Hello,

We sell science kits to toy shops and schools. We would like a new one: an eight-legged walking spider that a child of eight or over builds and then sets walking on a table. We expect to sell 100,000 kits a year.

The child builds it without tools, glue or soldering, and no single fit should ask more than 50 N of a thumb. The moving works should stay in view, because they are the lesson. We would also like the child to be able to rebuild it with a shorter step.

It runs on one AA cell (IEC LR6, 1.5 V), changed by hand, with a motor rating of 0.5 W in all. It should walk at 50 mm/s or more on a smooth table and pull a light card cart on a string, about 0.1 N. Switched off, it must keep its pose and not sag.

Our shop window gives each model a space 200 mm long, 125 mm wide and 100 mm high, and it has to walk on the spot in there with its legs at full reach. With its cell it should weigh no more than 150 g.

Children are not gentle. With the power off, 10 N on a foot, forward, backward or down, must break nothing, and neither must a 20 N squeeze across the sides. They should be able to pick it up while it walks without reaching between the legs.

It is used indoors. It has to pass EN 71-1 and EN 62115 for this age.

Please send us your proposal.

Kind regards

**Design reasoning**

**1. What the brief means in newtons**

The weight limit of 150 g is 1.5 N on the feet, so walking loads are small. Handling decides the strength. The foot is about 49 mm from the knee and the hip 20 mm, so 10 N at the foot puts up to about 40 N on the knee. Through the linkage it turns the crank with about 230 N·mm when the leg is raised. I estimate that walking needs 14 N·mm at the cross shaft on average and 24 at most. A trial must confirm this.

**2. Eight legs in four pairs**

Each corner has two legs on one crank gear, their pins half a turn apart, so one foot of each pair is always low. A leg needs a path that is flat below and lifts on the return.

- A Jansen leg does this with six moving links, or 48 for the spider.
- A Klann leg does it with four: leg, connecting rod and two rockers, or 32 in all. I take this one.

With a crank throw of 5.2 mm, the foot strides about 37 mm and lifts about 12 mm. A second knee hole in each leg, 26.4 mm from the hip instead of 20.3, gives the shorter step.

**3. One motor for both sides**

A motor on each side would allow steering, which nobody asks for. Two 0.5 W motors would break the power limit, and about 17 g more would bring 133 g up to the mass limit. The sides would also drift out of step. One 130 size motor turns one steel cross shaft, a 2.5 mm hexagon that drives both leg units.

**4. A reduction that holds the pose**

A spur train of 97:1 would take about four stages of 3.1:1, and the spider's weight could turn it backwards. A single-start worm gives 20:1 at once. Two spur stages follow, 16:32 and 14:34, for 20 × 2 × 2.43 = 97:1. The side gears, 16:20, make it 121:1 at the cranks.

- Torque: 1.3 N·mm at stall × 97 × 0.33 with old grease = 42 N·mm, against 24 needed.
- Speed: 9,000 / 97 × (1 − 14/42) × 16/20 = 49 crank turns a minute. At 2 × 37 mm a turn, that is about 60 mm/s.
- Locking: the worm's lead angle is 5.7°, so it locks if friction exceeds about 0.094.

There is no clutch, so a forced leg loads the teeth. 230 × 16/20 = 184 N·mm at the shaft puts 22 N on the last mesh. That mesh is therefore 4.4 mm wide, which keeps the 14-tooth pinion at 22 / (4.4 × 0.5 × 0.28) = 36 MPa.

**5. Frames with legs on both faces**

Both legs of a pair on one face would need a second set of link layers there. Instead, each frame is two identical plates with the three side gears shut between them, and one leg of each pair on either face. Rods and upper rockers run 7.3 mm from the frame's middle plane, legs and lower rockers 10.4 mm, with 0.2 mm of play between layers.

The frames stand 67 mm apart. The inner rocker pins' tabs then pass 3.8 mm outside the motor's collar.

**6. Joints that a child can close**

- Hips, knees, elbows and upper pivots are bayonets: a 3.4 mm peg with two lugs passes a keyhole and is turned. With the long step, lugs and slots stay at least 35° out of line.
- Crank pins and lower pivots are thumb pins with a tab to pull.
- Pressed holes carry three small ribs, which crush by 0.2 mm on the diameter. I estimate 19 N per millimetre of ribbed length, so that length sets the push: about 30 N for a crank pin and 40 N for a rocker pin.

**7. Deck, cell and handle**

The deck carries the cell above and the gearbox below. Four 3.7 mm posts hold the frames, and a brace ties the frames' lower edges. Two clips hold the cell, so it changes by hand. A loop over the cell is both handle and towing eye. With the long step it tops the highest hip by 17 mm, and the hips pass about 28 mm in front of it and behind it.

**8. Materials**

- Structure, links and side gears: ABS, in its transparent grade where the works should show.
- Gearbox gears: acetal and nylon (PA6) in turn, so that none of these four runs on its own material. The slower side gears do.
- Shaft and gear axles: nickel-plated steel C45.
- Contacts: nickel-plated spring steel.

**Making**

- All plastic pieces are injection moulded, because 100,000 kits need up to 800,000 of one link a year. Walls are mostly 1 to 3 mm.
- Lugs and barbs are formed by blades of the mould through small windows, which saves side slides.
- The cross shaft is sawn from drawn hexagon bar. Axles are cut from wire. Each contact is coiled from one 0.6 mm wire.
- Bought: motor, slide switch and three 2.2 × 9.5 tapping screws. The AA cell is standard.

**Wiring**

Three 1.2 mm leads join contact, switch, motor and contact in one loop. None crosses a moving joint. A comb on the gearbox lid grips the motor's two leads, so that a tug spares the solder.

**Assembly**

1. Factory: press the worm on the motor and the output gear on the shaft. Lay axles, shaft, motor and gears in the gearbox base, grease them and screw on the lid. Solder the leads.
2. Child: hang the gearbox on the deck's pegs and snap the strap over it.
3. Fit the switch and its cover, twist the bare leads into the contacts' eyes, then fit contacts and loop.
4. Lay three gears in a plate, mark to mark, and press on the second plate. Twist the linkages together and pin them on.
5. Push both units onto shaft and posts, and snap in the brace from below.
6. Slide the cell aslant under the loop and press it down.

For service, the brace pulls off first, then a leg unit.

**Check against the brief**

- Length 200 mm: met, 172 over the feet's full reach.
- Width 125 mm: met, 2 × (33.5 + 20.6) = 108 over the pins' tabs.
- Height 100 mm: met, 61 above the shaft and 37 below, 98.
- Walking on the spot: not shown. The model has no stand or tether yet; one must be drawn before release, and a stand has only 100 − 98 = 2 mm to lift the feet clear.
- Mass 150 g: met, 133 with the cell.
- One AA cell, 1.5 V: met. Changing it by hand stays open until its clips are mended (see Weak spots).
- Motor rating 0.5 W: met. The cell itself gives an estimated 0.75 W in walking.
- Speed 50 mm/s: about 60 worked out with the long step, to be tested; missed with the short one, about 40 at a 24 mm stride. Even the best ratio, about 65:1, would give only 9,000 / 65 × (1 − 14/28) × 16/20 = 55 crank turns a minute, or 44 mm/s there, so I ask the buyer: will 40 do?
- Towing 0.1 N: grip is 1.3 N × 0.2 = 0.26 N; to be tested, since bare ABS feet may slip.
- Pose held when off: to be tested with fresh grease, which may bring the worm's friction below 0.094. If the spider sags, the worm must be thicker, for a smaller lead angle.
- 10 N on a foot: to be tested. The worm gear's nylon pinion sees about 32 MPa, and moist nylon holds about 45. The connecting rod's web may reach 41 in ABS, which also holds about 45; if it yields, the 2 mm web must be thickened.
- 20 N squeeze: to be tested. Each diagonal of the brace takes about 5 N and buckles near 25.
- 50 N a fit: the highest estimate is 40, to be tested. Two plates have four fits and must be pressed a corner at a time. A leg unit has three at once, about 66 N, the loop two, about 68 N, and the switch cover two, about 57 N; each wants both hands.
- No tools, works in view, shorter step: met. The lugs' overlap with the short step is still to be tested. So is the grip of pins pressed again into crushed ribs; if they work loose, the kit needs slightly thicker spare pins.
- Pick-up clear of the legs: to be tested with children's hands. The hips rise to 17 mm below the loop's top, or 14 mm with the short step. A loop 12 mm lower would leave a finger 5 − 3 = 2 mm between the hips and its 3 mm bar, and nothing with the short step. As it is, the short step leaves only 14 − 3 = 11 mm there, so the test must cover that step, and also whether so tall a loop bows when pressed home.
- EN 71-1 and EN 62115: to be tested.

**Blocked legs**

- There is no fuse. Blocked legs draw 1.5 V / 1.4 Ω = 1.1 A through a switch rated 0.5 A. That rating is for breaking 50 V; at 1.5 V no arc forms, and contacts of about 0.03 Ω take 1.1² × 0.03 = 0.04 W, so little heat is expected. But 1.1 A is over the rating, so the switch's maker must confirm it at 1.5 V, or a stronger switch must go in. Before release, the heat of motor, cell and switch with the legs held must be measured, and limited if it can burn.

**Weak spots**
- The cell is uncovered, and the thickest one strains its clips by 2 to 3 %. That is more than ABS bears at every change of cell, so this stays open: the clips must be made thinner or longer.
- The spider cannot steer.

design.py (build123d, millimetres) builds the pieces and their assembly, and ends with product, the parts list, where each made piece names the folder of its shop programs. Its other words: bodies: what moves as one, the first standing still; joins: how the copies of a body hold; joints: a tree, each at 0 in the pose drawn; stops: copies that meet at the end of a range; loops: pins that close a linkage; couples: gears, screws, belts and cables; cables: drawn only; order: each copy with the way it comes from, and how far; show: about six seconds of the product at work; yearly: how many are made in a year; spec: the ratings, loads, sizes and flows of such a product; turn: leaves its place by turning; drives: what moves each axis; balances: it walks, flies, swims or balances. Part 1 of 2:

FILE: design.py
"""Eight-legged walking spider kit: one motor, one cross shaft, two leg units of four Klann legs."""
import cmath
import math
from itertools import product as every

from build123d import *


# Heights are counted from the cross shaft; +x is the motor's end, the front, and -y the right side.
DRAFT = 1
FINE_DRAFT = 0.6  # on journals and cores
PLAY = 0.2  # of every pivot, across and along
CRUSH, CRUSH_RIB_D = 0.2, 0.7  # a pressed peg is this much larger than the circle of the ribs in its hole
CRUSH_RIBS, THUMB_RIBS = 4, 3  # in fits that the factory presses, and in those that the builder presses
RIB_LAND, RIB_RAMP = 1.5, 0.6  # each mm of land on a peg asks about 19 N of the thumb
RELIEF, GRIP = 0.45, 0.02  # the hole's play between its ribs, and its grip in gears that must run true on steel
LEAD_IN = 0.3
LAND = 2.9  # the length of a bore that has no draft

# Linkage, as (x, z) for a front leg
CRANK_X, THROW = 18, 5.2
LOWER_PIVOT, UPPER_PIVOT = (33.6, -10.2), (15.6, 16.2)
ROD_TO_ELBOW, ROD_TO_KNEE = 18, 39.6
LOWER_ROCKER, UPPER_ROCKER = 18, 29.5
LEG_LENGTH = 68  # hip to foot
LONG_STRIDE, SHORT_STRIDE = (19.1, 6.8), (25.3, 7.7)  # the two knee holes, along and across the line from hip to foot

# Layers, from a frame's middle plane
FRAME_Y = 33.5
PLATE_IN, PLATE_T = 2.8, 3
PLATE_OUT = PLATE_IN + PLATE_T
ROD_T, LEG_T, WEB_T = 2.6, 3.2, 2
ROD_LAYER = PLATE_OUT + PLAY + ROD_T / 2
BOSS_TOP = PLATE_OUT + PLAY + ROD_T
LEG_LAYER = BOSS_TOP + PLAY + LEG_T / 2

# Bayonet pivots
PEG_D, LUG_SPAN, LUG_W, LUG_T = 3.4, 5.6, 1.4, 1.2
LUG_HEIGHT = ROD_T / 2 + 2 * PLAY + LEG_T  # underside of a link's lugs, from its middle plane
FRAME_LUG_ANGLE, HIP_SLOT_ANGLE, KNEE_SLOT_ANGLE = 125, 20, 155

# Links
HIP_R, TIP_W, SPINE_W, HUB_R = 4.4, 3, 2, 3.8
LEG_BACK, LEG_BELLY, LEG_CURL, TOE_OFFSET = (30, 11.5), (35, 3), 22, 0.5
EYE_D, SMALL_EYE_D = 9, 8
ROD_W, LOWER_ROCKER_W, UPPER_ROCKER_W = 6.8, 5.8, 9.6
EDGE_R, EJECTOR_MARKS, MARK_DEPTH = 0.3, (7, 11.7), 0.1
FOOT_MARK, FOOT_MARK_D = 9, 1.4  # ejector mark on a leg's spine, from the toe

# Thumb pins
SHANK_D, SHOULDER_D, FLANGE_D, FLANGE_T = 3.4, 4.8, 8.2, 1.4
TAB_W, TAB_L, TAB_T, TAB_BLEND = 7.4, 7, 2.2, 0.8
CRANK_SHANK, ROCKER_SHANK = 9.5, 5.4
CRANK_PIN_LAND, ROCKER_PIN_LAND = 1, 2.3  # a crank pin goes home with about 30 N, a rocker pin with 40

# Frame plate
PLATE_CORNER_R, PLATE_PEAK, PLATE_SADDLE, PLATE_FLANK = 5, (16.4, 22.7), 18.5, (30.5, 9)
PLATE_BOTTOM = LOWER_PIVOT[1] - PLATE_CORNER_R
RIM, POCKET_DEPTH, RIB_ANGLES = 1.8, 0.8, (42, -33, -125)
PIVOT_PAD = [(10, 6), (16, 9), (25, 21), (18, 26), (5, 26)]  # the solid field round the upper pivot
POST_X, POST_Z, POST_D = 7.9, 13.3, 3.7
BOSS_D, SOCKET_TOP, SOCKET_FLOOR = 6.8, 10, 5
POST_LAND = 1.2
DOWEL_D, DOWEL_L, CORE_D = 3.6, 2.8, 2.6
BRACE_X, BRACE_Z, PRONG_D, NOTCH_MOUTH = 8.4, -13.4, 3.1, 2.5
BAR_W, BAR_T, RING_D, RING_L = 3, 2.6, 3.8, 1
BRACE_Y = FRAME_Y - PLATE_OUT - PLAY - BAR_W / 2
LIP_T, PRONG_SLIT = 1.2, 1  # the notch's lips, and the slit that lets a prong pass them

# Side gears
SIDE_MODULE, CRANK_TEETH, CENTRE_TEETH, SIDE_BACKLASH = 1, 20, 16, 0.2
SIDE_FACE = 2 * (PLATE_IN - PLAY)
CRANK_HUB_D, CENTRE_HUB_D, CORE_HOLE_R, CENTRE_HOLE_D, GEAR_WEB = 17.2, 5.2, 4, 2.8, 1.6
SHAFT_AF, SHAFT_L = 2.5, 78  # hexagon bar
HEX_L, HEX_RIB_L = 8, 1.4  # the hexagon hole of each gear on the shaft, and the ribs that take up its play in a centre gear
ARROW_L, ARROW_W, ARROW_DEPTH = 1.2, 1, 0.2  # timing marks
GATE_WELL, GATE_WELL_D, GATE_WELL_DEPTH = (0, 6.7), 2.4, 0.3  # sinks a crank gear's gate below the face of its hub, away from where the rod's eye slides

# Gearbox, 97:1, and 121:1 to the cranks
# Before the lid goes on, worm, teeth, axles and journals get 0.2 g of PTFE-filled silicone grease, which is safe on ABS
MODULE, BACKLASH, FACE = 0.5, 0.1, 3
WORM_TEETH, WORM_PINION, MIDDLE_TEETH, MIDDLE_PINION, OUTPUT_TEETH = 20, 16, 32, 14, 34
WORM_PD, WORM_L, WORM_X = 5, 10, 29.5
WORM_LEAD = math.pi * MODULE
MOTOR_X, MOTOR_Z = 31.5, -1
MIDDLE_AXIS = (MODULE * (OUTPUT_TEETH + MIDDLE_PINION) / 2, 0)
WORM_GEAR_Z = MOTOR_Z + (WORM_PD + MODULE * WORM_TEETH) / 2
WORM_GEAR_AXIS = (MIDDLE_AXIS[0] + math.sqrt((MODULE * (MIDDLE_TEETH + WORM_PINION) / 2) ** 2 - WORM_GEAR_Z**2), WORM_GEAR_Z)
GEAR_BACK, GEAR_STEP, GEAR_FRONT = -FACE / 2, 3.3, 5.3  # faces of the two double gears, along y
AXLE_D, AXLE_L, OUTPUT_HUB_D, JOURNAL_D = 2, 15, 6.2, 5
BOX_R, BOX_HALF, BOX_WALL, BOSS_WALL, MOTOR_PLAY = 11.3, 9.1, 1.4, 1.2, 0.15
WAIST_X, WAIST_Z, COLLAR_END = 23.6, -6, 41
WINDOW_X, WINDOW_HALF, BACK_PLATE_W = (1, 28.2), 5.6, 13
SCREWS = [(-11, 8.8), (-11, -8.8), (26.1, -8.5)]
SCREW_D, SCREW_L, SCREW_BOSS_D, SCREW_SEAT, PILOT_D = 2.2, 9.5, 4.8, 2.5, 1.8
COMB_X, COMB_L, COMB_H = 38.3, 5, 2.2
HOOP_X, HOOP_W, HOOP_H = 35, 1.2, 0.5  # rib round the motor's collar
EAR_Y, EAR_L, EAR_T, EAR_TIP, EAR_PEG_D = 11.3, 10, 2.2, 13.6, 2.4

# Motor and its seat: standard size 130
MOTOR_D, MOTOR_FLATS, MOTOR_L, CAP_L, MOTOR_SHAFT_D, MOTOR_SHAFT_OUT, MOTOR_OVERALL = 20.1, 15.1, 25, 5, 2, 10, 38
NOSE_D, NOSE_L, TAIL_D, TAIL_L, BRUSH_W, BRUSH_H = 6.15, 1.7, 10, 2.3, 8.5, 1.4
TERMINAL_AT, TERMINAL_L = 3, 2.5

# Deck
DECK_T, SKIRT_H, WALL = 2, 1.2, 1.4
DECK_TOP, DECK_UNDER = POST_Z, POST_Z - DECK_T
DECK_TAIL, DECK_WAIST, DECK_SHOULDER, DECK_NOSE = -48.5, -12, 18, 54
TAIL_HALF, SHOULDER_HALF, DECK_CORNER_R = 13.5, 16, 5
CELL_D, CELL_L, CELL_Z, CELL_PLUS = 14.3, 50.3, 21.5, -29.1  # AA cell, IEC LR6
CRADLE_X, CRADLE_HALF, CRADLE_TOP, END_TOP = (-31, 26), 7.35, 21, 28
CELL_SLANT = 22  # on its way in
CLIP_X, CLIP_L, CLIP_Z, CLIP_BARB, CLIP_H, CLIP_WINDOW = -2.2, 8, 25.1, 1.15, 2, 3  # the barbs overlap the thinnest AA cell, 13.7, by 0.65 a side
CLIP_SLIT = 1  # frees the clips from their walls, so that they can bend
CLIP_RELIEF = 0.55  # the clips' backs lean in above the walls, so that they open for the thickest AA cell, 14.5, clear of the loop
CELL_RIBS = (-21, 13)
GUSSET_T, GUSSET_END = 1.3, 25
STRAP_X, STRAP_W, STRAP_T, STRAP_Y = 22.5, 9, 1.2, 9.9
STRAP_FLOOR = -BOX_R - PLAY  # clear of the gearbox, so that the hooks always reach their seats
HOOK, HOOK_H = 0.8, 2  # the hooks face inward, so that a pinch sets them deeper
GUARD_T, GUARD_H = 1.2, 2.4  # rims that keep fingers off the hooks
LOOP_D, LOOP_FOOT_Y, LOOP_TOP_Y, LOOP_JOG, LOOP_TOP, LOOP_R = 3.2, 11.3, 9.3, (32, 38), 59.4, 3.5  # the kit's handle and towing eye, which a builder may leave off
LOOP_SEAT, LOOP_COLLAR_D = 15.5, 4.4
LEAD_D, LEAD_HOLE, LEAD_SLIT = 1.2, (-34.7, -5.5), (31, 10.6)

# Slide switch SS-12F15 and its cover
SWITCH_X, SWITCH_SEAT, PAD_TOP = -42, 12.9, 14.5
SWITCH_L, SWITCH_W, SWITCH_H, SWITCH_EARS, SWITCH_PITCH, SWITCH_PLATE = 10.6, 5.5, 5, 19.4, 15, 0.4
KNOB_W, KNOB_H, SWITCH_TRAVEL, PIN_PITCH, PIN_L = 3, 5, 3, 3, 3.5
COVER_H, COVER_WALL = 13, 1.1
SWITCH_PEG_D, COVER_EAR_H = 1.9, 3.5

# Cell contacts, each coiled from one wire: an eye for the lead, a tail through the end wall, a wide base turn and a spiral head
# Both heads are drawn at their free length. The cone takes up every AA cell, 49.2 to 50.5 long, and presses it with 1.6 to 3.6 N.
WIRE_D, COIL_PITCH, TAIL_R, TAIL_TURNS, BASE_R = 0.6, 0.7, 1.5, 5, 5
HEAD_RADII, TIP_R = (4, 3.2, 2.8, 2.1), 1.7  # half a turn each, and the last turn
PLUS_PITCH, MINUS_PITCH = 0.4, 2.5  # a flat spiral and a cone

# A contact's base turn slides down into a pocket between the end wall and two lips, and snaps under two barbs
POCKET_GAP, POCKET_LIP, POCKET_MOUTH, POCKET_HALF, POCKET_TOP = 1.25, 1.3, 4.4, 6.6, 26.5
POCKET_BARB, POCKET_BARB_Z, POCKET_RAMP = 0.3, 23.4, 0.8

SHAFT_TURN = 100
CRANK_TURN = -SHAFT_TURN * CENTRE_TEETH / CRANK_TEETH
CRANK_TAB, ROCKER_TAB = 25, 50


def slope(height, degrees=DRAFT):
    return height * math.tan(math.radians(degrees))


def polar(radius, degrees):
    return (radius * math.cos(math.radians(degrees)), radius * math.sin(math.radians(degrees)))


def both(point):
    """A point and its mirror image across x = 0."""
    return [(-point[0], point[1]), point]


def peg(d, z0, z1, draft=0, lead=0):
    """A round peg or core from z0 to z1 that narrows toward z1, with a lead-in there."""
    r, way = d / 2 - slope(abs(z1 - z0), draft), math.copysign(1, z1 - z0)
    end = [(r, z1 - way * lead), (r - lead, z1)] if lead else [(r, z1)]
    with BuildPart() as part:
        with BuildSketch(Plane.XZ):
            with BuildLine():
                Polyline((0, z0), (d / 2, z0), *end, (0, z1), close=True)
            make_face()
        revolve(axis=Axis.Z)
    return part.part


def bore(d, mouth, floor, land=LAND):
    """The room of a round hole: a lead-in, then draft if it is deep, and a straight land at the floor."""
    way, drafted = math.copysign(1, floor - mouth), abs(floor - mouth) - LEAD_IN - land
    wide = d / 2 + slope(max(drafted, 0), FINE_DRAFT)
    step = [(d / 2, floor - way * land)] if drafted > 0.01 else []
    with BuildPart() as part:
        with BuildSketch(Plane.XZ):
            with BuildLine():
                Polyline((0, mouth), (wide + LEAD_IN, mouth), (wide, mouth + way * LEAD_IN), *step, (d / 2, floor), (0, floor), close=True)
            make_face()
        revolve(axis=Axis.Z)
    return part.part


def crush_ribs(d, count=CRUSH_RIBS):
    return PolarLocations((d - CRUSH + CRUSH_RIB_D) / 2, count, start_angle=90)


def ribbed_bore(d, mouth, floor, land=RIB_LAND):
    """The room for a pressed peg of d. Ribs guide it from the mouth and are crushed on a land at the floor, so that a thumb presses it home."""
    way, r = math.copysign(1, floor - mouth), CRUSH_RIB_D / 2
    knee, ramp, top = floor - way * land, floor - way * (land + RIB_RAMP), mouth + way * 1.5 * LEAD_IN
    with BuildPart() as rib:
        with BuildSketch(Plane.XZ):
            with BuildLine():
                Polyline((0, floor), (r, floor), (r, knee), (r - CRUSH / 2, ramp), (r - CRUSH / 2 - slope(abs(top - ramp), FINE_DRAFT), top), (0, top), close=True)
            make_face()
        revolve(axis=Axis.Z)
    with BuildPart() as part:
        add(bore(d + RELIEF, mouth, floor, land / 2))
        with crush_ribs(d, THUMB_RIBS):
            add(rib.part, mode=Mode.SUBTRACT)
    return part.part


def softened(sketch, radius):
    """The faces of a sketch with their sharp tips rounded off; scraps are dropped."""
    return [offset(offset(face, -radius), radius).face() for face in sketch.faces() if face.area > 8 * radius]


def gear_outline(module, teeth, backlash):
    """Involute teeth of 20 degrees with round roots, one tooth on +x."""
    pressure, pitch = math.radians(20), module * teeth / 2
    base, root, tip = pitch * math.cos(pressure), pitch - 1.25 * module, pitch + module

    def half(r):
        roll = math.acos(min(base / r, 1))
        return math.degrees((math.pi * module - backlash) / (4 * pitch) + math.tan(pressure) - pressure - math.tan(roll) + roll)

    flank = (base, (base + 2 * pitch + tip) / 4, tip)
    with BuildSketch() as outline:
        with BuildLine():
            for at in (k * 360 / teeth for k in range(teeth)):
                rising, falling = ([polar(r, at + way * half(r)) for r in flank] for way in (-1, 1))
                ThreePointArc(*rising)
                Line(rising[-1], falling[-1])
                ThreePointArc(*falling)
                ThreePointArc(falling[0], polar(root, at + 180 / teeth), polar(base, at + 360 / teeth - half(base)))
        make_face()
    return outline.sketch


def keyhole(angle):
    with BuildSketch() as hole:
        Circle((PEG_D + PLAY) / 2)
        Rectangle(LUG_SPAN + 2 * PLAY, LUG_W + 1.5 * PLAY, rotation=angle)
    return hole.sketch


def lug_windows(foot, lugs):
    """The room under a bayonet's two lugs, through which the mould forms them."""
    inner = PEG_D / 2 - 0.25
    with BuildPart() as room:
        for z in (foot, lugs):
            grow = 2 * slope(lugs - z)
            with BuildSketch(Plane.XY.offset(z)):
                with Locations(((LUG_SPAN / 2 + inner) / 2, 0)):
                    Rectangle(LUG_SPAN / 2 - inner + grow, LUG_W + grow)
        loft()
        mirror(about=Plane.YZ)
    return room.part


def bayonet(foot, lugs):
    """A peg from z = foot, with two lugs along x whose undersides lie at z = lugs."""
    with BuildPart() as part:
        add(peg(PEG_D, foot, lugs + LUG_T + LEAD_IN, FINE_DRAFT, LEAD_IN))
        with BuildSketch(Plane.XY.offset(lugs)):
            Rectangle(LUG_SPAN, LUG_W)
        extrude(amount=LUG_T)
    return part.part


def make_leg():
    toe = Vector(LEG_LENGTH - TIP_W / 2, TOE_OFFSET)
    back, belly = polar(HIP_R, 90 + LEG_CURL), polar(HIP_R, 270 + LEG_CURL)
    tip_back, tip_belly = (toe + Vector(polar(TIP_W / 2, a - LEG_CURL)) for a in (90, 270))
    knee = (Vector(LONG_STRIDE) + Vector(SHORT_STRIDE)) / 2
    spine = ThreePointArc((0, 0), (Vector(LEG_BACK) + Vector(LEG_BELLY)) / 2, toe)
    with BuildPart() as leg:
        with BuildSketch():
            with BuildLine():
                ThreePointArc(back, LEG_BACK, tip_back)
                RadiusArc(tip_back, tip_belly, TIP_W / 2 + 0.01)
                ThreePointArc(tip_belly, LEG_BELLY, belly)
                ThreePointArc(belly, polar(HIP_R, 180 + LEG_CURL), back)
            make_face()
        extrude(amount=WEB_T / 2, both=True)
        fillet(leg.edges().filter_by(Plane.XY), EDGE_R)
        with BuildSketch():
            SlotArc(spine, SPINE_W)
            Circle(HUB_R)
            SlotCenterPoint(knee, SHORT_STRIDE, 2 * HUB_R)
        extrude(amount=LEG_T / 2, both=True)
        with BuildSketch(Plane.XY.offset(LEG_T / 2)):
            with Locations(spine @ (1 - FOOT_MARK / spine.length)):
                Circle(FOOT_MARK_D / 2)
        extrude(amount=-MARK_DEPTH, mode=Mode.SUBTRACT)
        with BuildSketch():
            add(keyhole(HIP_SLOT_ANGLE))
            with Locations(LONG_STRIDE, SHORT_STRIDE):
                add(keyhole(KNEE_SLOT_ANGLE))
        extrude(amount=LEG_T, both=True, mode=Mode.SUBTRACT)
    return leg.part


def make_connecting_rod():
    pegs = [(ROD_TO_ELBOW, 0), (ROD_TO_KNEE, 0)]
    with BuildPart() as rod:
        with BuildSketch():
            Rectangle(ROD_TO_KNEE, ROD_W, align=(Align.MIN, Align.CENTER))
        extrude(amount=WEB_T / 2, both=True)
        fillet(rod.edges().filter_by(Axis.X), EDGE_R)
        with BuildSketch():
            Circle(EYE_D / 2)
            with Locations(*pegs):
                Circle(SMALL_EYE_D / 2)
        extrude(amount=ROD_T / 2, both=True)
        fillet(rod.edges().group_by(Axis.Z)[0] + rod.edges().group_by(Axis.Z)[-1], 0.2)
        add(bore(SHOULDER_D + PLAY, ROD_T / 2, -ROD_T / 2), mode=Mode.SUBTRACT)
        with Locations(*pegs):
            add(bayonet(ROD_T / 2, LUG_HEIGHT))
            add(lug_windows(-ROD_T / 2, LUG_HEIGHT), mode=Mode.SUBTRACT)
    return rod.part


def make_upper_rocker():
    end_r = SMALL_EYE_D / 2
    with BuildPart() as rocker:
        with BuildSketch():
            with BuildLine():
                x, y = polar(end_r, 96)
                ThreePointArc((x, y), (UPPER_ROCKER / 2, UPPER_ROCKER_W / 2), (UPPER_ROCKER - x, y))
                ThreePointArc((UPPER_ROCKER - x, y), (UPPER_ROCKER + end_r, 0), (UPPER_ROCKER - x, -y))
                ThreePointArc((UPPER_ROCKER - x, -y), (UPPER_ROCKER / 2, -UPPER_ROCKER_W / 2), (x, -y))
                ThreePointArc((x, -y), (-end_r, 0), (x, y))
            make_face()
        extrude(amount=WEB_T / 2, both=True)
        fillet(rocker.edges().filter_by(Plane.XY), EDGE_R)
        with BuildSketch():
            with Locations((0, 0), (UPPER_ROCKER, 0)):
                Circle(end_r - 0.35)
        extrude(amount=ROD_T / 2, both=True)
        extrude(keyhole(0), amount=ROD_T, both=True, mode=Mode.SUBTRACT)
        with Locations((UPPER_ROCKER, 0)):
            add(bayonet(ROD_T / 2, LUG_HEIGHT))
            add(lug_windows(-ROD_T / 2, LUG_HEIGHT), mode=Mode.SUBTRACT)
    return rocker.part


def make_lower_rocker():
    with BuildPart() as rocker:
        with BuildSketch():
            Rectangle(LOWER_ROCKER, LOWER_ROCKER_W, align=(Align.MIN, Align.CENTER))
        extrude(amount=WEB_T / 2, both=True)
        fillet(rocker.edges().filter_by(Axis.X), EDGE_R)
        with BuildSketch():
            Circle(EYE_D / 2)
            with Locations((LOWER_ROCKER, 0)):
                Circle(SMALL_EYE_D / 2)
        extrude(amount=LEG_T / 2, both=True)
        fillet(rocker.edges().group_by(Axis.Z)[0] + rocker.edges().group_by(Axis.Z)[-1], EDGE_R)
        add(bore(SHOULDER_D + PLAY, LEG_T / 2, -LEG_T / 2), mode=Mode.SUBTRACT)
        with BuildSketch(Plane.XY.offset(WEB_T / 2)):  # ejector marks
            with Locations(*[(x, 0) for x in EJECTOR_MARKS]):
                Circle(1.4)
        extrude(amount=-MARK_DEPTH, mode=Mode.SUBTRACT)
        with BuildSketch():
            with Locations((LOWER_ROCKER, 0)):
                add(keyhole(0))
        extrude(amount=LEG_T, both=True, mode=Mode.SUBTRACT)
    return rocker.part


def thumb_pin(shank, eye):
    """A pin with its shoulder seated on z = 0, for a link whose eye is that thick."""
    under, r = eye + 2 * PLAY, SHANK_D / 2
    with BuildPart() as pin:
        with BuildSketch(Plane.XZ):
            with BuildLine():
                Polyline((0, -shank), (r - LEAD_IN, -shank), (r, LEAD_IN - shank), (r, 0), (SHOULDER_D / 2, 0), (SHOULDER_D / 2, under), (FLANGE_D / 2, under + slope(FLANGE_D / 4)),
                         (FLANGE_D / 2, under + FLANGE_T - 0.4), (FLANGE_D / 2 - 0.8, under + FLANGE_T - 0.1), (0, under + FLANGE_T), close=True)
            make_face()
        revolve(axis=Axis.Z)
        with BuildPart() as tab:
            with BuildSketch(Plane.XZ) as blade:
                with Locations((0, under + FLANGE_T / 2)):
                    Rectangle(TAB_W, TAB_L + FLANGE_T / 2, align=(Align.CENTER, Align.MIN))
                fillet(blade.vertices().group_by(Axis.Y)[-1], 0.42 * TAB_W)
            extrude(amount=TAB_T / 2, both=True)
            fillet(tab.edges().filter_by(Plane.XZ).filter_by(lambda edge: edge.center().Z > under + FLANGE_T), 0.4)
        with BuildSketch(Plane.YZ):  # the tab's blend into the flange
            with Locations((0, under + FLANGE_T)):
                Rectangle(TAB_T + 2 * TAB_BLEND, 2 * TAB_BLEND - PLAY)
                with Locations(*both((TAB_T / 2 + TAB_BLEND, TAB_BLEND - PLAY / 2))):
                    Circle(TAB_BLEND, mode=Mode.SUBTRACT)
        extrude(amount=TAB_W / 2 - TAB_BLEND, both=True)
    return pin.part


def make_crank_pin():
    return thumb_pin(CRANK_SHANK, ROD_T)


def make_rocker_pin():
    return thumb_pin(ROCKER_SHANK, LEG_T)


def plate_outline(inset=0):
    corner, r = Vector(LOWER_PIVOT), PLATE_CORNER_R
    with BuildSketch() as outline:
        with BuildLine():
            side = corner + Vector(polar(r, 12))
            Line((0, PLATE_BOTTOM), (corner.X, PLATE_BOTTOM))
            RadiusArc((corner.X, PLATE_BOTTOM), side, -r)
            ThreePointArc(side, PLATE_FLANK, PLATE_PEAK)
            mirror(about=Plane.YZ)
            ThreePointArc(PLATE_PEAK, (0, PLATE_SADDLE), both(PLATE_PEAK)[0])
        make_face()
        fillet(outline.vertices().group_by(Axis.Y)[-1], 3)
        if inset:
            offset(amount=-inset)
    return outline.sketch


def plate_pockets():
    """What is left between the rim, the rings round the bores and the ribs that join them."""
    with BuildSketch() as kept:
        with Locations((CRANK_X, 0)):
            Circle(CRANK_HUB_D / 2 + RIM)
            for angle in RIB_ANGLES:
                with Locations(Rot(Z=angle)):
                    Rectangle(CRANK_X + 1, RIM, align=(Align.MIN, Align.CENTER))
        Rectangle(CRANK_X, RIM, align=(Align.MIN, Align.CENTER))
        with Locations(LOWER_PIVOT, (POST_X, POST_Z)):
            Circle(BOSS_D / 2 + RIM)
        with Locations((BRACE_X, BRACE_Z)):
            Circle(PRONG_D / 2 + RIM)
        Polygon((POST_X, POST_Z), *PIVOT_PAD, align=None)
        mirror(about=Plane.YZ)
        Circle(CENTRE_HUB_D / 2 + RIM + 0.4)
    return softened(plate_outline(RIM) - kept.sketch, 0.5)


def notch_rooms():
    """The wide part of the brace's notches, under their lips."""
    with BuildPart() as room:
        with BuildSketch():
            with Locations(*both((BRACE_X, BRACE_Z))):
                Rectangle(PRONG_D + PLAY, 3, align=(Align.CENTER, Align.MAX))
        extrude(amount=PLATE_OUT - LIP_T)
    return room.part


def outer_bores():
    """The holes for the rocker pins and the deck's posts, cored on down to the dowels and sockets."""
    with BuildPart() as room:
        with Locations(*both(LOWER_PIVOT)):
            add(ribbed_bore(SHANK_D, BOSS_TOP, DOWEL_L + PLAY, ROCKER_PIN_LAND))
        with Locations(*both((POST_X, POST_Z))):
            add(ribbed_bore(POST_D, SOCKET_TOP, SOCKET_FLOOR, POST_LAND))
        with Locations(LOWER_PIVOT, (-POST_X, POST_Z)):
            add(peg(CORE_D, SOCKET_FLOOR, DOWEL_L / 2, FINE_DRAFT))
        with Locations((POST_X, POST_Z)):
            add(peg(CORE_D, SOCKET_FLOOR, DOWEL_L + PLAY, FINE_DRAFT))
    return room.part


def make_frame_plate():
    """One of a pair, alike: two dowels and two sockets on the inner face meet those of the other."""
    dowels, sockets = [LOWER_PIVOT, (-POST_X, POST_Z)], [both(LOWER_PIVOT)[0], (POST_X, POST_Z)]
    pockets = plate_pockets()
    with BuildPart() as plate:
        with BuildSketch(Plane.XY.offset(PLATE_IN)):
            add(plate_outline())
        extrude(amount=PLATE_T)
        fillet(plate.edges().filter_by(Plane.XY), 0.4)
        for floor in (PLATE_IN, PLATE_OUT - POCKET_DEPTH):
            with BuildSketch(Plane.XY.offset(floor)):
                add(pockets)
            extrude(amount=POCKET_DEPTH, mode=Mode.SUBTRACT)
        with BuildSketch():
            with Locations(*both((CRANK_X, 0))):
                Circle((CRANK_HUB_D + PLAY) / 2)
            Circle((CENTRE_HUB_D + PLAY) / 2)
            for x, z in both((BRACE_X, BRACE_Z)):
                with Locations((x, z)):
                    Circle((PRONG_D + PLAY) / 2)
                    Rectangle(NOTCH_MOUTH, 3, align=(Align.CENTER, Align.MAX))
                with Locations((x, PLATE_BOTTOM)):
                    Trapezoid(NOTCH_MOUTH + 1.2, 1.2, 45, align=(Align.CENTER, Align.MIN))
        extrude(amount=PLATE_OUT, mode=Mode.SUBTRACT)
        add(notch_rooms(), mode=Mode.SUBTRACT)
        with Locations(*dowels, *sockets):
            add(peg(BOSS_D - 0.6, PLATE_IN, 0, DRAFT))
        with Locations(*dowels):
            add(peg(DOWEL_D, 0, -DOWEL_L, lead=LEAD_IN))
        with Locations(*both(LOWER_PIVOT)):
            add(peg(BOSS_D, PLATE_OUT, BOSS_TOP, DRAFT))
        with Locations(*both((POST_X, POST_Z))):
            add(peg(BOSS_D, PLATE_OUT, SOCKET_TOP, DRAFT, LEAD_IN))
        add(outer_bores(), mode=Mode.SUBTRACT)
        with Locations(*sockets):
            add(ribbed_bore(DOWEL_D, 0, DOWEL_L + PLAY), mode=Mode.SUBTRACT)
        with Locations(*upper_pegs()):
            add(bayonet(PLATE_OUT, BOSS_TOP + PLAY))
            add(lug_windows(PLATE_IN, BOSS_TOP + PLAY), mode=Mode.SUBTRACT)
    return plate.part


def upper_pegs():
    return [Location((end * UPPER_PIVOT[0], UPPER_PIVOT[1]), end * FRAME_LUG_ANGLE) for end in (-1, 1)]


def timing_marks(tip):
    """The room of four arrows, two on each face of a side gear, that point along x and end at that radius."""
    with BuildPart() as room:
        with BuildSketch(Plane.XY.offset(SIDE_FACE / 2 - ARROW_DEPTH)):
            Polygon((tip - ARROW_L, -ARROW_W / 2), (tip, 0), (tip - ARROW_L, ARROW_W / 2), align=None)
            mirror(about=Plane.YZ)
        extrude(amount=ARROW_DEPTH)
        mirror(about=Plane.XY)
    return room.part


def make_crank_gear():
    """The two teeth in line with the pin holes are marked."""
    pin_holes, core_holes = both((THROW, 0)), [(0, CORE_HOLE_R), (0, -CORE_HOLE_R)]
    with BuildSketch() as cored:
        Circle(CRANK_HUB_D / 2 - 1.2)
        with Locations(*pin_holes, *core_holes):
            Circle(SHANK_D / 2 + BOSS_WALL, mode=Mode.SUBTRACT)
        Circle(CORE_HOLE_R, mode=Mode.SUBTRACT)
        Rectangle(1.2, CRANK_HUB_D, mode=Mode.SUBTRACT)
    pockets = softened(cored.sketch, 0.6)
    with BuildPart() as gear:
        extrude(gear_outline(SIDE_MODULE, CRANK_TEETH, SIDE_BACKLASH), amount=SIDE_FACE / 2, both=True, taper=DRAFT)
        for way in (-1, 1):
            add(peg(CRANK_HUB_D, way * SIDE_FACE / 2, way * PLATE_OUT, DRAFT, LEAD_IN))
            for pocket in pockets:
                extrude(Pos(Z=way * PLATE_OUT) * pocket, amount=PLATE_OUT - GEAR_WEB / 2, dir=(0, 0, -way), taper=DRAFT, mode=Mode.SUBTRACT)
            add(peg(CENTRE_HOLE_D, way * PLATE_OUT, 0, DRAFT), mode=Mode.SUBTRACT)
            with Locations(*pin_holes):
                add(ribbed_bore(SHANK_D, way * PLATE_OUT, 0, CRANK_PIN_LAND / 2), mode=Mode.SUBTRACT)
            with Locations(*core_holes):
                add(bore(SHANK_D, way * PLATE_OUT, 0, LAND / 2), mode=Mode.SUBTRACT)
        add(timing_marks(CRANK_HUB_D / 2 + PLAY + ARROW_L), mode=Mode.SUBTRACT)
        with Locations(GATE_WELL):
            add(peg(GATE_WELL_D, PLATE_OUT, PLATE_OUT - GATE_WELL_DEPTH, DRAFT), mode=Mode.SUBTRACT)
    return gear.part


def make_centre_gear():
    """The two gaps in line with corners of the hexagon are marked. The shaft bears on six flats, and three ribs take up its play."""
    with BuildSketch() as cored:
        Circle(SIDE_MODULE * CENTRE_TEETH / 2 - 2.5)
        Circle(CENTRE_HUB_D / 2 + 0.7, mode=Mode.SUBTRACT)
        for angle in (0, 90):
            Rectangle(SIDE_MODULE * CENTRE_TEETH, 1.2, rotation=angle, mode=Mode.SUBTRACT)
    pockets = softened(cored.sketch, 0.5)
    with BuildPart() as gear:
        extrude(Rot(Z=180 / CENTRE_TEETH) * gear_outline(SIDE_MODULE, CENTRE_TEETH, SIDE_BACKLASH), amount=SIDE_FACE / 2, both=True, taper=DRAFT)
        for way in (-1, 1):
            add(peg(CENTRE_HUB_D, way * SIDE_FACE / 2, way * PLATE_OUT, DRAFT))
            for pocket in pockets:
                extrude(Pos(Z=way * SIDE_FACE / 2) * pocket, amount=(SIDE_FACE - GEAR_WEB) / 2, dir=(0, 0, -way), mode=Mode.SUBTRACT)
            add(peg(SHAFT_AF + 0.7, way * PLATE_OUT, way * HEX_L / 2, DRAFT), mode=Mode.SUBTRACT)
        with BuildSketch():
            RegularPolygon((SHAFT_AF + GRIP) / 2, 6, major_radius=False)
        extrude(amount=PLATE_OUT, both=True, mode=Mode.SUBTRACT)
        for way in (-1, 1):
            with crush_ribs(SHAFT_AF, THUMB_RIBS):
                add(peg(CRUSH_RIB_D, 0, way * HEX_RIB_L / 2, lead=CRUSH))
        add(timing_marks(SIDE_MODULE * (CENTRE_TEETH / 2 - 1.25) - EDGE_R), mode=Mode.SUBTRACT)
    return gear.part


def make_brace():
    """Two triangles, tip to tip. Four prongs pass the inner plates' lips by their flats, and their slit ends snap into the outer plates."""
    with BuildPart() as brace:
        with BuildSketch():
            for x, y in every((-1, 1), (-1, 1)):
                with BuildLine(mode=Mode.PRIVATE) as arm:
                    Line((x * BAR_W / 3, y * 2 * BAR_W / 3), (x * BRACE_X, y * (BRACE_Y - BAR_W / 6)))
                SlotArc(arm.line.edge(), BAR_T)
            with Locations((0, BRACE_Y), (0, -BRACE_Y)):
                RectangleRounded(2 * BRACE_X + BAR_W + 1, BAR_W, 0.6)
            RectangleRounded(2 * BAR_W, 1.2 * BAR_W, 0.6)
        extrude(amount=BAR_T / 2, both=True)
        fillet(brace.edges().filter_by(Plane.XY), EDGE_R)
        for x, way in every((-BRACE_X, BRACE_X), (-1, 1)):
            with Locations(Plane((x, 0, 0), z_dir=(0, way, 0))):
                add(peg(PRONG_D, BRACE_Y, FRAME_Y + PLATE_OUT, lead=0.5))
                for ring in (PLAY - PLATE_IN, PLATE_IN - PLAY - RING_L):
                    add(peg(RING_D, FRAME_Y + ring, FRAME_Y + ring + RING_L))
        with BuildSketch():
            with Locations(*both((BRACE_X, FRAME_Y + PLAY - PLATE_IN + RING_L))):
                RectangleRounded(PRONG_SLIT, 2 * PLATE_OUT, 0.4, align=(Align.CENTER, Align.MIN))
            with Locations(*both((BRACE_X, BRACE_Y + BAR_W / 2))):
                with GridLocations(NOTCH_MOUTH - PLAY + 1, 0, 2, 1):
                    Rectangle(1, LIP_T + 3 * PLAY, align=(Align.CENTER, Align.MIN))
            mirror(about=Plane.XZ)
        extrude(amount=RING_D, both=True, mode=Mode.SUBTRACT)
    return brace.part


def deck_outline(inset=0):
    tail, narrow, wide = DECK_TAIL + inset, TAIL_HALF - inset, SHOULDER_HALF - inset
    with BuildSketch() as outline:
        with BuildLine():
            Polyline((tail, 0), (tail, narrow), (DECK_WAIST, narrow))
            Spline((DECK_WAIST, narrow), (DECK_SHOULDER, wide), tangents=((1, 0), (1, 0)))
            EllipticalCenterArc((DECK_SHOULDER, 0), DECK_NOSE - inset - DECK_SHOULDER, wide, start_angle=0, arc_size=90)
            mirror(about=Plane.XZ)
        make_face()
        fillet(outline.vertices().group_by(Axis.X)[0].filter_by(lambda v: abs(v.Y) > 1), DECK_CORNER_R - inset)
    return outline.sketch


def clip_windows():
    """The room under the barbs that hold the cell, through which the mould forms them."""
    with BuildPart() as room:
        with BuildSketch(Plane.YZ.offset(CLIP_X)):
            Polygon((CRADLE_HALF - CLIP_WINDOW, DECK_UNDER), (CRADLE_HALF + 0.3, DECK_UNDER), (CRADLE_HALF + 0.1, CLIP_Z), (CRADLE_HALF - CLIP_BARB - 0.6, CLIP_Z), align=None)
            mirror(about=Plane.YZ)
        extrude(amount=CLIP_L / 2, both=True)
    return room.part


def end_walls():
    """The foot of each end wall's inner face, with x toward the cell."""
    return [Location((CRADLE_X[0], 0), 0), Location((CRADLE_X[1], 0), 180)]


def pocket_windows():
    """The room under the barbs that hold the contacts, through which the mould forms them."""
    inner = POCKET_MOUTH - PLAY
    with BuildPart() as blades:
        for z in (DECK_UNDER, POCKET_BARB_Z):
            grow, lean = slope(POCKET_BARB_Z - z, FINE_DRAFT), slope(POCKET_BARB_Z - z, 3)  # more lean where steel shuts on steel
            with BuildSketch(Plane.XY.offset(z)):
                with Locations((-PLAY / 4 - grow, inner - lean)):
                    Rectangle(POCKET_GAP + PLAY + 2 * grow, POCKET_HALF - inner + lean + grow, align=Align.MIN)
        loft()
        mirror(about=Plane.XZ)
    with BuildPart() as room:
        with Locations(*end_walls()):
            add(blades.part)
    return room.part


def pocket_lips():
    """Two lips in front of an end wall, each tied to it by a barb with a ramp on top."""
    wall_out, tip = CRADLE_HALF + WALL, BASE_R + WIRE_D / 2 - POCKET_BARB
    with BuildPart() as lips:
        with BuildSketch(Plane.XY.offset(DECK_TOP)):
            Polygon((-WALL / 2, tip + POCKET_RAMP + PLAY), (POCKET_GAP, tip + POCKET_RAMP + PLAY), (POCKET_GAP, POCKET_MOUTH), (POCKET_GAP + POCKET_LIP, POCKET_MOUTH),
                    (POCKET_GAP + POCKET_LIP, wall_out - 0.2), (-WALL / 2, wall_out - 0.2), align=None)
        extrude(amount=POCKET_TOP - DECK_TOP, taper=FINE_DRAFT)
        with BuildSketch(Plane.YZ.offset(-WALL / 2)):
            Polygon((tip, POCKET_BARB_Z), (CRADLE_HALF, POCKET_BARB_Z), (CRADLE_HALF, POCKET_TOP), (tip + POCKET_RAMP, POCKET_TOP), (tip, POCKET_BARB_Z + 0.5), align=None)
        extrude(amount=WALL / 2 + POCKET_GAP + POCKET_LIP / 2)
        mirror(about=Plane.XZ)
    return lips.part


def tail_slot():
    """A round-bottomed slot for a contact's tail, which widens to the top of the wall."""
    r = TAIL_R + WIRE_D / 2
    with BuildSketch() as slot:
        with BuildLine():
            ThreePointArc((-r, CELL_Z), (0, CELL_Z - r), (r, CELL_Z))
            Polyline((r, CELL_Z), (r + LEAD_IN, END_TOP - 1), (r + 1, END_TOP), (-r - 1, END_TOP), (-r - LEAD_IN, END_TOP - 1), (-r, CELL_Z))
        make_face()
    return slot.sketch


def slit(width):
    """A drafted slit that is this wide at its foot, level with the loop's seats, and open at the top."""
    with BuildSketch() as gap:
        top = width / 2 + slope(END_TOP - LOOP_SEAT, FINE_DRAFT)
        Polygon((-width / 2, LOOP_SEAT), (width / 2, LOOP_SEAT), (top, END_TOP), (-top, END_TOP), align=None)
    return gap.sketch


def loop_seats():
    with BuildPart() as room:
        with Locations((0, -LOOP_FOOT_Y), (0, LOOP_FOOT_Y)):
            add(ribbed_bore(LOOP_D, LOOP_SEAT, DECK_UNDER))
    return room.part


def make_deck():
    (rear, front), wall_out = CRADLE_X, CRADLE_HALF + WALL
    post_end = FRAME_Y - SOCKET_FLOOR
    slot_in, slot_out = STRAP_Y - PLAY / 2, STRAP_Y + STRAP_T + HOOK + PLAY / 2
    with BuildPart() as deck:
        with BuildSketch(Plane.XY.offset(DECK_UNDER - SKIRT_H)):
            add(deck_outline())
        extrude(amount=DECK_T + SKIRT_H)
        with BuildSketch(Plane.XY.offset(DECK_UNDER - SKIRT_H)):
            add(deck_outline(SKIRT_H))
        extrude(amount=SKIRT_H, mode=Mode.SUBTRACT)

        # Cradle: two side walls with a clip each, two end walls with pockets for the contacts, two ribs under the cell
        for way in (-1, 1):
            with BuildSketch(Plane.XY.offset(DECK_TOP)):
                with Locations(((rear + front) / 2, way * (CRADLE_HALF + WALL / 2))):
                    Rectangle(front - rear + WALL, WALL)
            extrude(amount=CRADLE_TOP - DECK_TOP, taper=FINE_DRAFT)
        with BuildSketch(Plane.YZ.offset(CLIP_X)):
            Polygon((CRADLE_HALF + 0.1, DECK_TOP), (wall_out + 0.2, DECK_TOP), (wall_out + 0.1, CRADLE_TOP), (wall_out - CLIP_RELIEF, CLIP_Z + CLIP_H),
                    (CRADLE_HALF + 0.2, CLIP_Z + CLIP_H), (CRADLE_HALF - CLIP_BARB, CLIP_Z + 0.4), (CRADLE_HALF - CLIP_BARB, CLIP_Z), (CRADLE_HALF + 0.1, CLIP_Z), align=None)
            mirror(about=Plane.YZ)
        extrude(amount=CLIP_L / 2, both=True)
        with BuildSketch(Plane.XZ):
            with Locations(*[(CLIP_X + way * (CLIP_L + CLIP_SLIT) / 2, 0) for way in (-1, 1)]):
                add(slit(CLIP_SLIT))
        extrude(amount=TAIL_HALF, both=True, mode=Mode.SUBTRACT)
        with Locations(*end_walls()):
            add(pocket_lips())
        for x in (rear - WALL / 2, front + WALL / 2):
            with BuildSketch(Plane.XY.offset(DECK_TOP)):
                with Locations((x, 0)):
                    Rectangle(WALL + 0.2, 2 * wall_out + 0.2)
            extrude(amount=END_TOP - DECK_TOP, taper=FINE_DRAFT)
            extrude(Plane.YZ.offset(x) * tail_slot(), amount=WALL, both=True, mode=Mode.SUBTRACT)
        with BuildSketch(Plane.YZ):
            Polygon((wall_out - 2.5, END_TOP), (wall_out + 0.5, END_TOP - 4), (wall_out + 0.5, END_TOP), align=None)
            mirror(about=Plane.YZ)
        corners = extrude(amount=2 * (POCKET_GAP + POCKET_LIP), both=True, mode=Mode.PRIVATE)
        with Locations(*end_walls()):
            add(corners, mode=Mode.SUBTRACT)
        with BuildSketch(Plane.XY.offset(DECK_TOP)):
            with Locations(*[(x, 0) for x in CELL_RIBS]):
                Rectangle(1, 2 * CRADLE_HALF + WALL)
        extrude(amount=CELL_Z - CELL_D / 2 - DECK_TOP)

        # Posts for the two frames, with their gussets, and the seats of the loop
        for x, way in every((-POST_X, POST_X), (-1, 1)):
            with Locations(Plane((x, 0, POST_Z), z_dir=(0, way, 0))):
                add(peg(POST_D, wall_out - WALL / 2, post_end, lead=LEAD_IN))
            for z, end in ((POST_Z, GUSSET_END), (CRADLE_TOP - 0.5, wall_out + 0.3)):
                with BuildSketch(Plane.XY.offset(z)):
                    with Locations((x, way * (end + wall_out - WALL / 2) / 2)):
                        Rectangle(GUSSET_T - 2 * slope(z - POST_Z), end - wall_out + WALL / 2)
            loft()
        with Locations((0, -LOOP_FOOT_Y), (0, LOOP_FOOT_Y)):
            add(peg(LOOP_D + RELIEF + 2 * BOSS_WALL, DECK_TOP, LOOP_SEAT, DRAFT))
        add(loop_seats(), mode=Mode.SUBTRACT)

        # Rims round the strap's hooks, higher than their tips
        with BuildPart():
            with BuildSketch(Plane((STRAP_X, 0, DECK_TOP))):
                RectangleRounded(STRAP_W + 2 * (PLAY + GUARD_T), 2 * (slot_out + GUARD_T), 1.5 * GUARD_T)
            extrude(amount=GUARD_H, taper=DRAFT)
            with BuildSketch(Plane((STRAP_X, 0, DECK_TOP))):
                Rectangle(STRAP_W + 2 * PLAY, 2 * slot_out)
                Rectangle(2 * STRAP_W, 2 * CRADLE_HALF + WALL)
            extrude(amount=GUARD_H, mode=Mode.SUBTRACT)

        # Switch pad, hollow below, and the pegs for switch and gearbox
        with BuildSketch(Plane.XY.offset(DECK_TOP)):
            with Locations((SWITCH_X, 0)):
                RectangleRounded(SWITCH_W + 5, SWITCH_EARS + 4, 4)
        extrude(amount=PAD_TOP - DECK_TOP, taper=20)
        with BuildSketch(Plane.XY.offset(DECK_UNDER)):
            with Locations((SWITCH_X, 0)):
                RectangleRounded(SWITCH_W + 2 * COVER_WALL + 1, SWITCH_EARS + 1, 2.6)
        extrude(amount=SWITCH_SEAT - DECK_UNDER, mode=Mode.SUBTRACT)
        with Locations((SWITCH_X, -SWITCH_PITCH / 2), (SWITCH_X, SWITCH_PITCH / 2)):
            add(peg(SWITCH_PEG_D, SWITCH_SEAT, SWITCH_SEAT - SWITCH_PLATE - COVER_EAR_H, lead=LEAD_IN))
        with Locations((POST_X, -EAR_Y), (POST_X, EAR_Y)):
            add(peg(EAR_PEG_D - PLAY, DECK_UNDER, DECK_UNDER - EAR_T - 0.7, lead=LEAD_IN))

        # Relief over the worm gear
        with BuildSketch(Plane.XY.offset(DECK_UNDER)):
            with Locations((WORM_GEAR_AXIS[0], 0)):
                RectangleRounded(8, FACE + 2, 0.8)
        extrude(amount=DECK_T / 2, mode=Mode.SUBTRACT)

        # Openings for the knob, the strap's hooks and the two leads
        with BuildSketch(Plane.XY.offset(DECK_UNDER)):
            with Locations((SWITCH_X, 0)):
                Rectangle(KNOB_W + 0.6, KNOB_W + SWITCH_TRAVEL + 0.6)
            with Locations(*[(STRAP_X, way * (slot_in + slot_out) / 2) for way in (-1, 1)]):
                Rectangle(STRAP_W + 2 * PLAY, slot_out - slot_in)
            with Locations(LEAD_HOLE):
                Circle(LEAD_D / 2 + 0.3)
        extrude(amount=PAD_TOP - DECK_UNDER, mode=Mode.SUBTRACT)
        with BuildSketch(Plane.XY.offset(DECK_TOP)):
            SlotCenterPoint((LEAD_SLIT[0], SHOULDER_HALF), LEAD_SLIT, LEAD_D + PLAY)
        extrude(amount=-DECK_T - SKIRT_H, mode=Mode.SUBTRACT)
        add([clip_windows(), pocket_windows()], mode=Mode.SUBTRACT)
    return deck.part


def make_top_loop():
    foot = LOOP_SEAT + 1.2
    half = [(0, LOOP_FOOT_Y, foot), (0, LOOP_FOOT_Y, LOOP_JOG[0]), (0, LOOP_TOP_Y, LOOP_JOG[1]), (0, LOOP_TOP_Y, LOOP_TOP)]
    with BuildPart() as loop:
        with BuildLine() as path:
            FilletPolyline(*half, *[(x, -y, z) for x, y, z in reversed(half)], radius=LOOP_R)
        with BuildSketch(Plane.XY.offset(foot)):
            with Locations((0, LOOP_FOOT_Y)):
                Circle(LOOP_D / 2)
        sweep(path=path.line)
        with Locations((0, LOOP_FOOT_Y), (0, -LOOP_FOOT_Y)):
            add(peg(LOOP_COLLAR_D, LOOP_SEAT, foot, lead=LEAD_IN))
            add(peg(LOOP_D, LOOP_SEAT, DECK_UNDER - LEAD_IN, lead=LEAD_IN))
    return loop.part


def make_gearbox_strap():
    out, floor = STRAP_Y + STRAP_T, STRAP_FLOOR - STRAP_T
    with BuildPart() as strap:
        with BuildSketch() as band:
            Polygon((0, floor), (out, floor), (out, DECK_TOP + HOOK_H), (STRAP_Y + 0.3, DECK_TOP + HOOK_H), (STRAP_Y - HOOK, DECK_TOP + 0.5), (STRAP_Y - HOOK, DECK_TOP),
                    (STRAP_Y, DECK_TOP), (STRAP_Y, STRAP_FLOOR), (0, STRAP_FLOOR), align=None)
            mirror(about=Plane.YZ)
            fillet(band.vertices().filter_by(lambda v: abs(v.X) > 1 and abs(v.Y - floor) < 0.01), 0.6 + STRAP_T)
            fillet(band.vertices().filter_by(lambda v: abs(abs(v.X) - STRAP_Y) < 0.01 and v.Y < 0), 0.6)
        extrude(amount=STRAP_W / 2, both=True, taper=FINE_DRAFT)
    return strap.part


def cover_notch():  # for the two leads
    depth = SWITCH_H + PIN_L + LEAD_D
    with BuildPart() as notch:
        with BuildSketch(Plane.YZ):
            Polygon((-PIN_PITCH - 1.2, 0), (-PIN_PITCH - 0.9, -depth), (0.9, -depth), (1.2, 0), align=None)
        extrude(amount=SWITCH_W)
    return notch.part


def make_switch_cover():
    """Open at z = 0, where it bears on the switch's plate."""
    room = (SWITCH_W + 2 * PLAY, SWITCH_L + 2 * PLAY)
    ears = [(0, -SWITCH_PITCH / 2), (0, SWITCH_PITCH / 2)]
    with BuildPart() as cover:
        with BuildSketch():
            RectangleRounded(room[0] + 2 * COVER_WALL, room[1] + 2 * COVER_WALL, 1.2)
        extrude(amount=-COVER_H, taper=FINE_DRAFT)
        fillet(cover.edges().group_by(Axis.Z)[0], 0.8)
        with BuildSketch():
            SlotCenterToCenter(SWITCH_PITCH, SWITCH_PEG_D + RELIEF + 2 * COVER_WALL, rotation=90)
        extrude(amount=-COVER_EAR_H, taper=DRAFT)
        with BuildSketch():
            RectangleRounded(*room, 0.3)
        extrude(amount=COVER_WALL - COVER_H, taper=FINE_DRAFT, mode=Mode.SUBTRACT)
        with Locations(*ears):
            add(ribbed_bore(SWITCH_PEG_D, 0, -COVER_EAR_H), mode=Mode.SUBTRACT)
        add(cover_notch(), mode=Mode.SUBTRACT)
    return cover.part


def chamber(inset):
    """The gear chamber seen along the cross shaft."""
    r, front = BOX_R - inset, MOTOR_X - inset
    with BuildSketch() as outline:
        with BuildLine():
            ThreePointArc((0, r), (-r, 0), (0, -r))
            Polyline((0, -r), (WAIST_X - inset, -r), (WAIST_X - inset, WAIST_Z + inset), (front, WAIST_Z + inset), (front, r), (0, r))
        make_face()
    return outline.sketch


def motor_section(grow=0):
    with BuildSketch() as section:
        Circle(MOTOR_D / 2 + grow)
        Rectangle(MOTOR_D + 5, MOTOR_FLATS + 2 * grow, mode=Mode.INTERSECT)
    return section.sketch


def motor_half(grow, x0, x1):
    """Half of the motor's outline, grown, between two drafted end faces."""
    with BuildPart() as half:
        with BuildSketch(Plane.YZ.offset(x0)):
            with Locations((MOTOR_Z, 0)):
                add(motor_section(grow))
        extrude(amount=x1 - x0)
        with BuildSketch():
            with Locations(((x0 + x1) / 2, MOTOR_Z)):
                Rectangle(x1 - x0, 2 * MOTOR_D)
        extrude(amount=MOTOR_D / 2, taper=FINE_DRAFT, mode=Mode.INTERSECT)
    return half.part


def motor_room():
    return motor_half(MOTOR_PLAY, MOTOR_X - slope(BOX_HALF - BOX_WALL, FINE_DRAFT), MOTOR_X + MOTOR_L)


def gear_window():
    with BuildPart() as window:
        with BuildSketch(Plane.XZ.offset(-BOX_R)):
            Polygon((WINDOW_X[0], 0), (WINDOW_X[1], 0), (WINDOW_X[1] - 0.3, WINDOW_HALF), (WINDOW_X[0] + 0.3, WINDOW_HALF), align=None)
        extrude(amount=BOX_WALL + 0.5, both=True)
    return window.part


def screw_lugs():
    """The three screw bosses, each run into the walls over its whole width."""
    *rear, (x, z) = SCREWS
    r, root = SCREW_BOSS_D / 2, BOX_WALL / 2
    with BuildSketch() as lugs:
        for screw in map(Vector, rear):
            SlotCenterPoint((screw + screw.normalized() * (BOX_R - root)) / 2, screw, SCREW_BOSS_D)
        with BuildLine():
            Polyline((x + r, z), (x + r, WAIST_Z + root), (WAIST_X - root, WAIST_Z + root), (WAIST_X - root, z - r), (x, z - r))
            RadiusArc((x, z - r), (x + r, z), -r)
        make_face()
    return lugs.sketch

def gearbox_shell(gear_face, boss_height):
    """Half a gearbox in the robot's (x, z), open at z = 0; the gears' ends lie gear_face above the opening."""
    floor = BOX_HALF - BOX_WALL
    with BuildPart() as shell:
        extrude(chamber(0), amount=BOX_HALF, dir=(0, 0, 1), taper=FINE_DRAFT)
        add(motor_half(BOX_WALL + MOTOR_PLAY, MOTOR_X - BOX_WALL, COLLAR_END))
        add(motor_half(BOX_WALL + MOTOR_PLAY + HOOP_H, HOOP_X - HOOP_W / 2, HOOP_X + HOOP_W / 2))
        split(bisect_by=Plane.XY.offset(BOX_HALF), keep=Keep.BOTTOM)
        add(motor_room(), mode=Mode.SUBTRACT)
        extrude(screw_lugs(), amount=boss_height, taper=DRAFT)
        with BuildSketch():  # web from the front boss to the motor's collar
            with Locations((SCREWS[-1][0], WAIST_Z + BOX_WALL / 2)):
                Rectangle(MOTOR_X - BOX_WALL / 2 - SCREWS[-1][0], SCREW_BOSS_D, align=(Align.MIN, Align.MAX))
        extrude(amount=SCREW_SEAT, taper=DRAFT)
        extrude(chamber(BOX_WALL), amount=floor, dir=(0, 0, 1), taper=FINE_DRAFT, mode=Mode.SUBTRACT)
        with BuildSketch(Plane.YZ.offset(MOTOR_X)):
            with Locations((MOTOR_Z, 0)):
                Circle((NOSE_D + PLAY / 2) / 2)
        extrude(amount=-NOSE_L, mode=Mode.SUBTRACT)
        add(gear_window(), mode=Mode.SUBTRACT)

        # Bearing of the output gear, and bosses for the two axles
        add(peg(JOURNAL_D + PLAY + 2 * BOSS_WALL, floor, GEAR_FRONT + PLAY, DRAFT))
        add(bore(JOURNAL_D + PLAY, GEAR_FRONT + PLAY, BOX_HALF), mode=Mode.SUBTRACT)
        with Locations(MIDDLE_AXIS, WORM_GEAR_AXIS):
            add(peg(AXLE_D + 2 * BOSS_WALL, floor, gear_face + PLAY, DRAFT))
            add(bore(AXLE_D + PLAY / 4, gear_face + PLAY, (AXLE_L + PLAY) / 2), mode=Mode.SUBTRACT)

        # Ear for the deck's peg
        with BuildSketch(Plane.XY.offset(BOX_HALF)):
            with Locations((POST_X, BOX_R - PLAY - EAR_T / 2)):
                Rectangle(EAR_L, EAR_T)
        extrude(amount=EAR_TIP - BOX_HALF, taper=FINE_DRAFT)
        fillet(shell.edges().group_by(Axis.Z)[-1].sort_by(SortBy.LENGTH)[:2], 2)
        with BuildSketch(Plane.XZ.offset(-BOX_R)):
            with Locations((POST_X, EAR_Y)):
                Circle(EAR_PEG_D / 2)
        extrude(amount=2 * EAR_T, mode=Mode.SUBTRACT)
    return shell.part


def make_gearbox_base():
    """The right half: it carries the axles and runs on along the motor's flat, to a lip behind it."""
    back, flat = MOTOR_X + MOTOR_L + PLAY, BOX_HALF - BOX_WALL
    with BuildPart() as base:
        add(gearbox_shell(-GEAR_BACK, SCREW_SEAT))
        with BuildSketch(Plane.XY.offset(flat)):
            with Locations((COLLAR_END - 1, MOTOR_Z)):
                Rectangle(back + BOX_WALL - COLLAR_END + 1, BACK_PLATE_W, align=(Align.MIN, Align.CENTER))
        extrude(amount=BOX_WALL)
        with BuildSketch(Plane.XY.offset(flat)):
            with Locations((back, MOTOR_Z)):
                Rectangle(BOX_WALL, BACK_PLATE_W, align=(Align.MIN, Align.CENTER))
        extrude(amount=TAIL_D / 2 + PLAY - flat, taper=DRAFT)
        with Locations(*SCREWS):
            add(peg(SCREW_D + PLAY, 0, SCREW_SEAT), mode=Mode.SUBTRACT)
    return base.part


def make_gearbox_lid():
    with BuildPart() as lid:
        add(gearbox_shell(GEAR_FRONT, BOX_HALF))
        with BuildSketch(Plane.XY.offset(BOX_HALF)):  # comb that pinches the motor's two leads, so that a tug spares the solder
            with Locations((COMB_X, MOTOR_Z)):
                Rectangle(COMB_L, 2 * TERMINAL_AT + LEAD_D + 2 * BOSS_WALL)
                with GridLocations(0, 2 * TERMINAL_AT, 1, 2):
                    Rectangle(COMB_L, LEAD_D - PLAY / 2, mode=Mode.SUBTRACT)
        extrude(amount=COMB_H, taper=DRAFT)
        with Locations(*SCREWS):
            add(bore(PILOT_D, 0, BOX_HALF), mode=Mode.SUBTRACT)
        mirror(about=Plane.XY, mode=Mode.REPLACE)
    return lid.part


def double_gear(first, second, step):
    """Two rings of teeth on one bore; z is the robot's y."""
    with BuildPart() as gear:
        extrude(Pos(Z=GEAR_BACK) * gear_outline(MODULE, *first), amount=step - GEAR_BACK, dir=(0, 0, 1))
        extrude(Pos(Z=step) * gear_outline(MODULE, *second), amount=GEAR_FRONT - step, dir=(0, 0, 1))
        add(bore(AXLE_D + 0.15, GEAR_BACK, FACE / 2), mode=Mode.SUBTRACT)
        add(bore(AXLE_D + 0.15, GEAR_FRONT, FACE / 2), mode=Mode.SUBTRACT)
    return gear.part


def make_worm_gear():
    return double_gear((WORM_TEETH, 2 * BACKLASH), (WORM_PINION, BACKLASH), FACE / 2)


def make_middle_gear():
    return double_gear((MIDDLE_PINION, BACKLASH), (MIDDLE_TEETH, BACKLASH), GEAR_STEP)


def make_output_gear():
    """As wide as its pinion allows, because a hand that forces a leg works against the locked worm; z is the robot's y."""
    front = GEAR_STEP - 2 * PLAY
    with BuildPart() as gear:
        extrude(Pos(Z=GEAR_BACK) * gear_outline(MODULE, OUTPUT_TEETH, BACKLASH), amount=front - GEAR_BACK, dir=(0, 0, 1))
        for face, way in ((GEAR_BACK, 1), (front, -1)):
            add(peg(MODULE * OUTPUT_TEETH - 2 * RIM, face, face + way * (front - GEAR_BACK - GEAR_WEB) / 2, DRAFT), mode=Mode.SUBTRACT)
        for way in (-1, 1):
            add(peg(OUTPUT_HUB_D, 0, way * GEAR_FRONT, FINE_DRAFT))
            add(peg(JOURNAL_D, way * GEAR_FRONT, way * BOX_HALF, FINE_DRAFT))
            add(peg(SHAFT_AF + 0.65, way * BOX_HALF, way * HEX_L / 2, FINE_DRAFT), mode=Mode.SUBTRACT)
        with BuildSketch():
            RegularPolygon((SHAFT_AF - GRIP) / 2, 6, major_radius=False)
            with crush_ribs(SHAFT_AF):
                Circle(CRUSH_RIB_D / 2, mode=Mode.SUBTRACT)
        extrude(amount=BOX_HALF, both=True, mode=Mode.SUBTRACT)
    return gear.part


def worm_bore():
    """Blind: the motor's shaft is pressed through the ribs until it stops on the floor."""
    depth = MOTOR_SHAFT_OUT - MOTOR_X + WORM_X
    with BuildPart() as room:
        add(bore(MOTOR_SHAFT_D - GRIP, 0, depth))
        with crush_ribs(MOTOR_SHAFT_D):
            add(peg(CRUSH_RIB_D, depth, depth - LAND, lead=CRUSH), mode=Mode.SUBTRACT)
    return room.part


def make_worm():
    """Single start, right hand; the middle of its groove crosses +x at z = 0."""
    tip, root = WORM_PD / 2 + MODULE, WORM_PD / 2 - 1.2 * MODULE
    width = [WORM_LEAD / 4 + BACKLASH / 4 + slope(r - WORM_PD / 2, 20) for r in (root, tip + 0.1)]
    with BuildPart() as turn:
        with BuildLine() as helix:
            Helix(WORM_LEAD, WORM_LEAD, WORM_PD / 2)
        with BuildSketch(Plane.XZ):
            Polygon((root, -width[0]), (tip + 0.1, -width[1]), (tip + 0.1, width[1]), (root, width[0]), align=None)
        sweep(path=helix.line, is_frenet=True)
    with BuildPart() as worm:
        add(Rot(Z=45) * peg(2 * tip, 0, WORM_L))
        for k in range(-1, math.ceil(WORM_L / WORM_LEAD) + 1):
            add(Pos(Z=k * WORM_LEAD) * turn.part, mode=Mode.SUBTRACT)
        add(worm_bore(), mode=Mode.SUBTRACT)
    return worm.part


def make_cross_shaft():
    with BuildPart() as shaft:
        with BuildSketch():
            RegularPolygon(SHAFT_AF / 2, 6, major_radius=False)
        extrude(amount=SHAFT_L / 2, both=True)
        chamfer(shaft.edges().filter_by(Plane.XY).filter_by(lambda edge: abs(edge.center().Z) > 1), LEAD_IN)
    return shaft.part


def make_gear_axle():
    with BuildPart() as axle:
        Cylinder(AXLE_D / 2, AXLE_L)
        chamfer(axle.edges().filter_by(GeomType.CIRCLE), LEAD_IN)
    return axle.part


def contact_coils(pitch):
    """Tail, base turn and a head of that pitch, as (turns, radius, pitch)."""
    foot = [(TAIL_TURNS, TAIL_R, COIL_PITCH), (0.5, (TAIL_R + BASE_R) / 2, 0), (1, BASE_R, COIL_PITCH)]
    return [*foot, *[(0.5, radius, pitch) for radius in HEAD_RADII], (1, TIP_R, COIL_PITCH)]
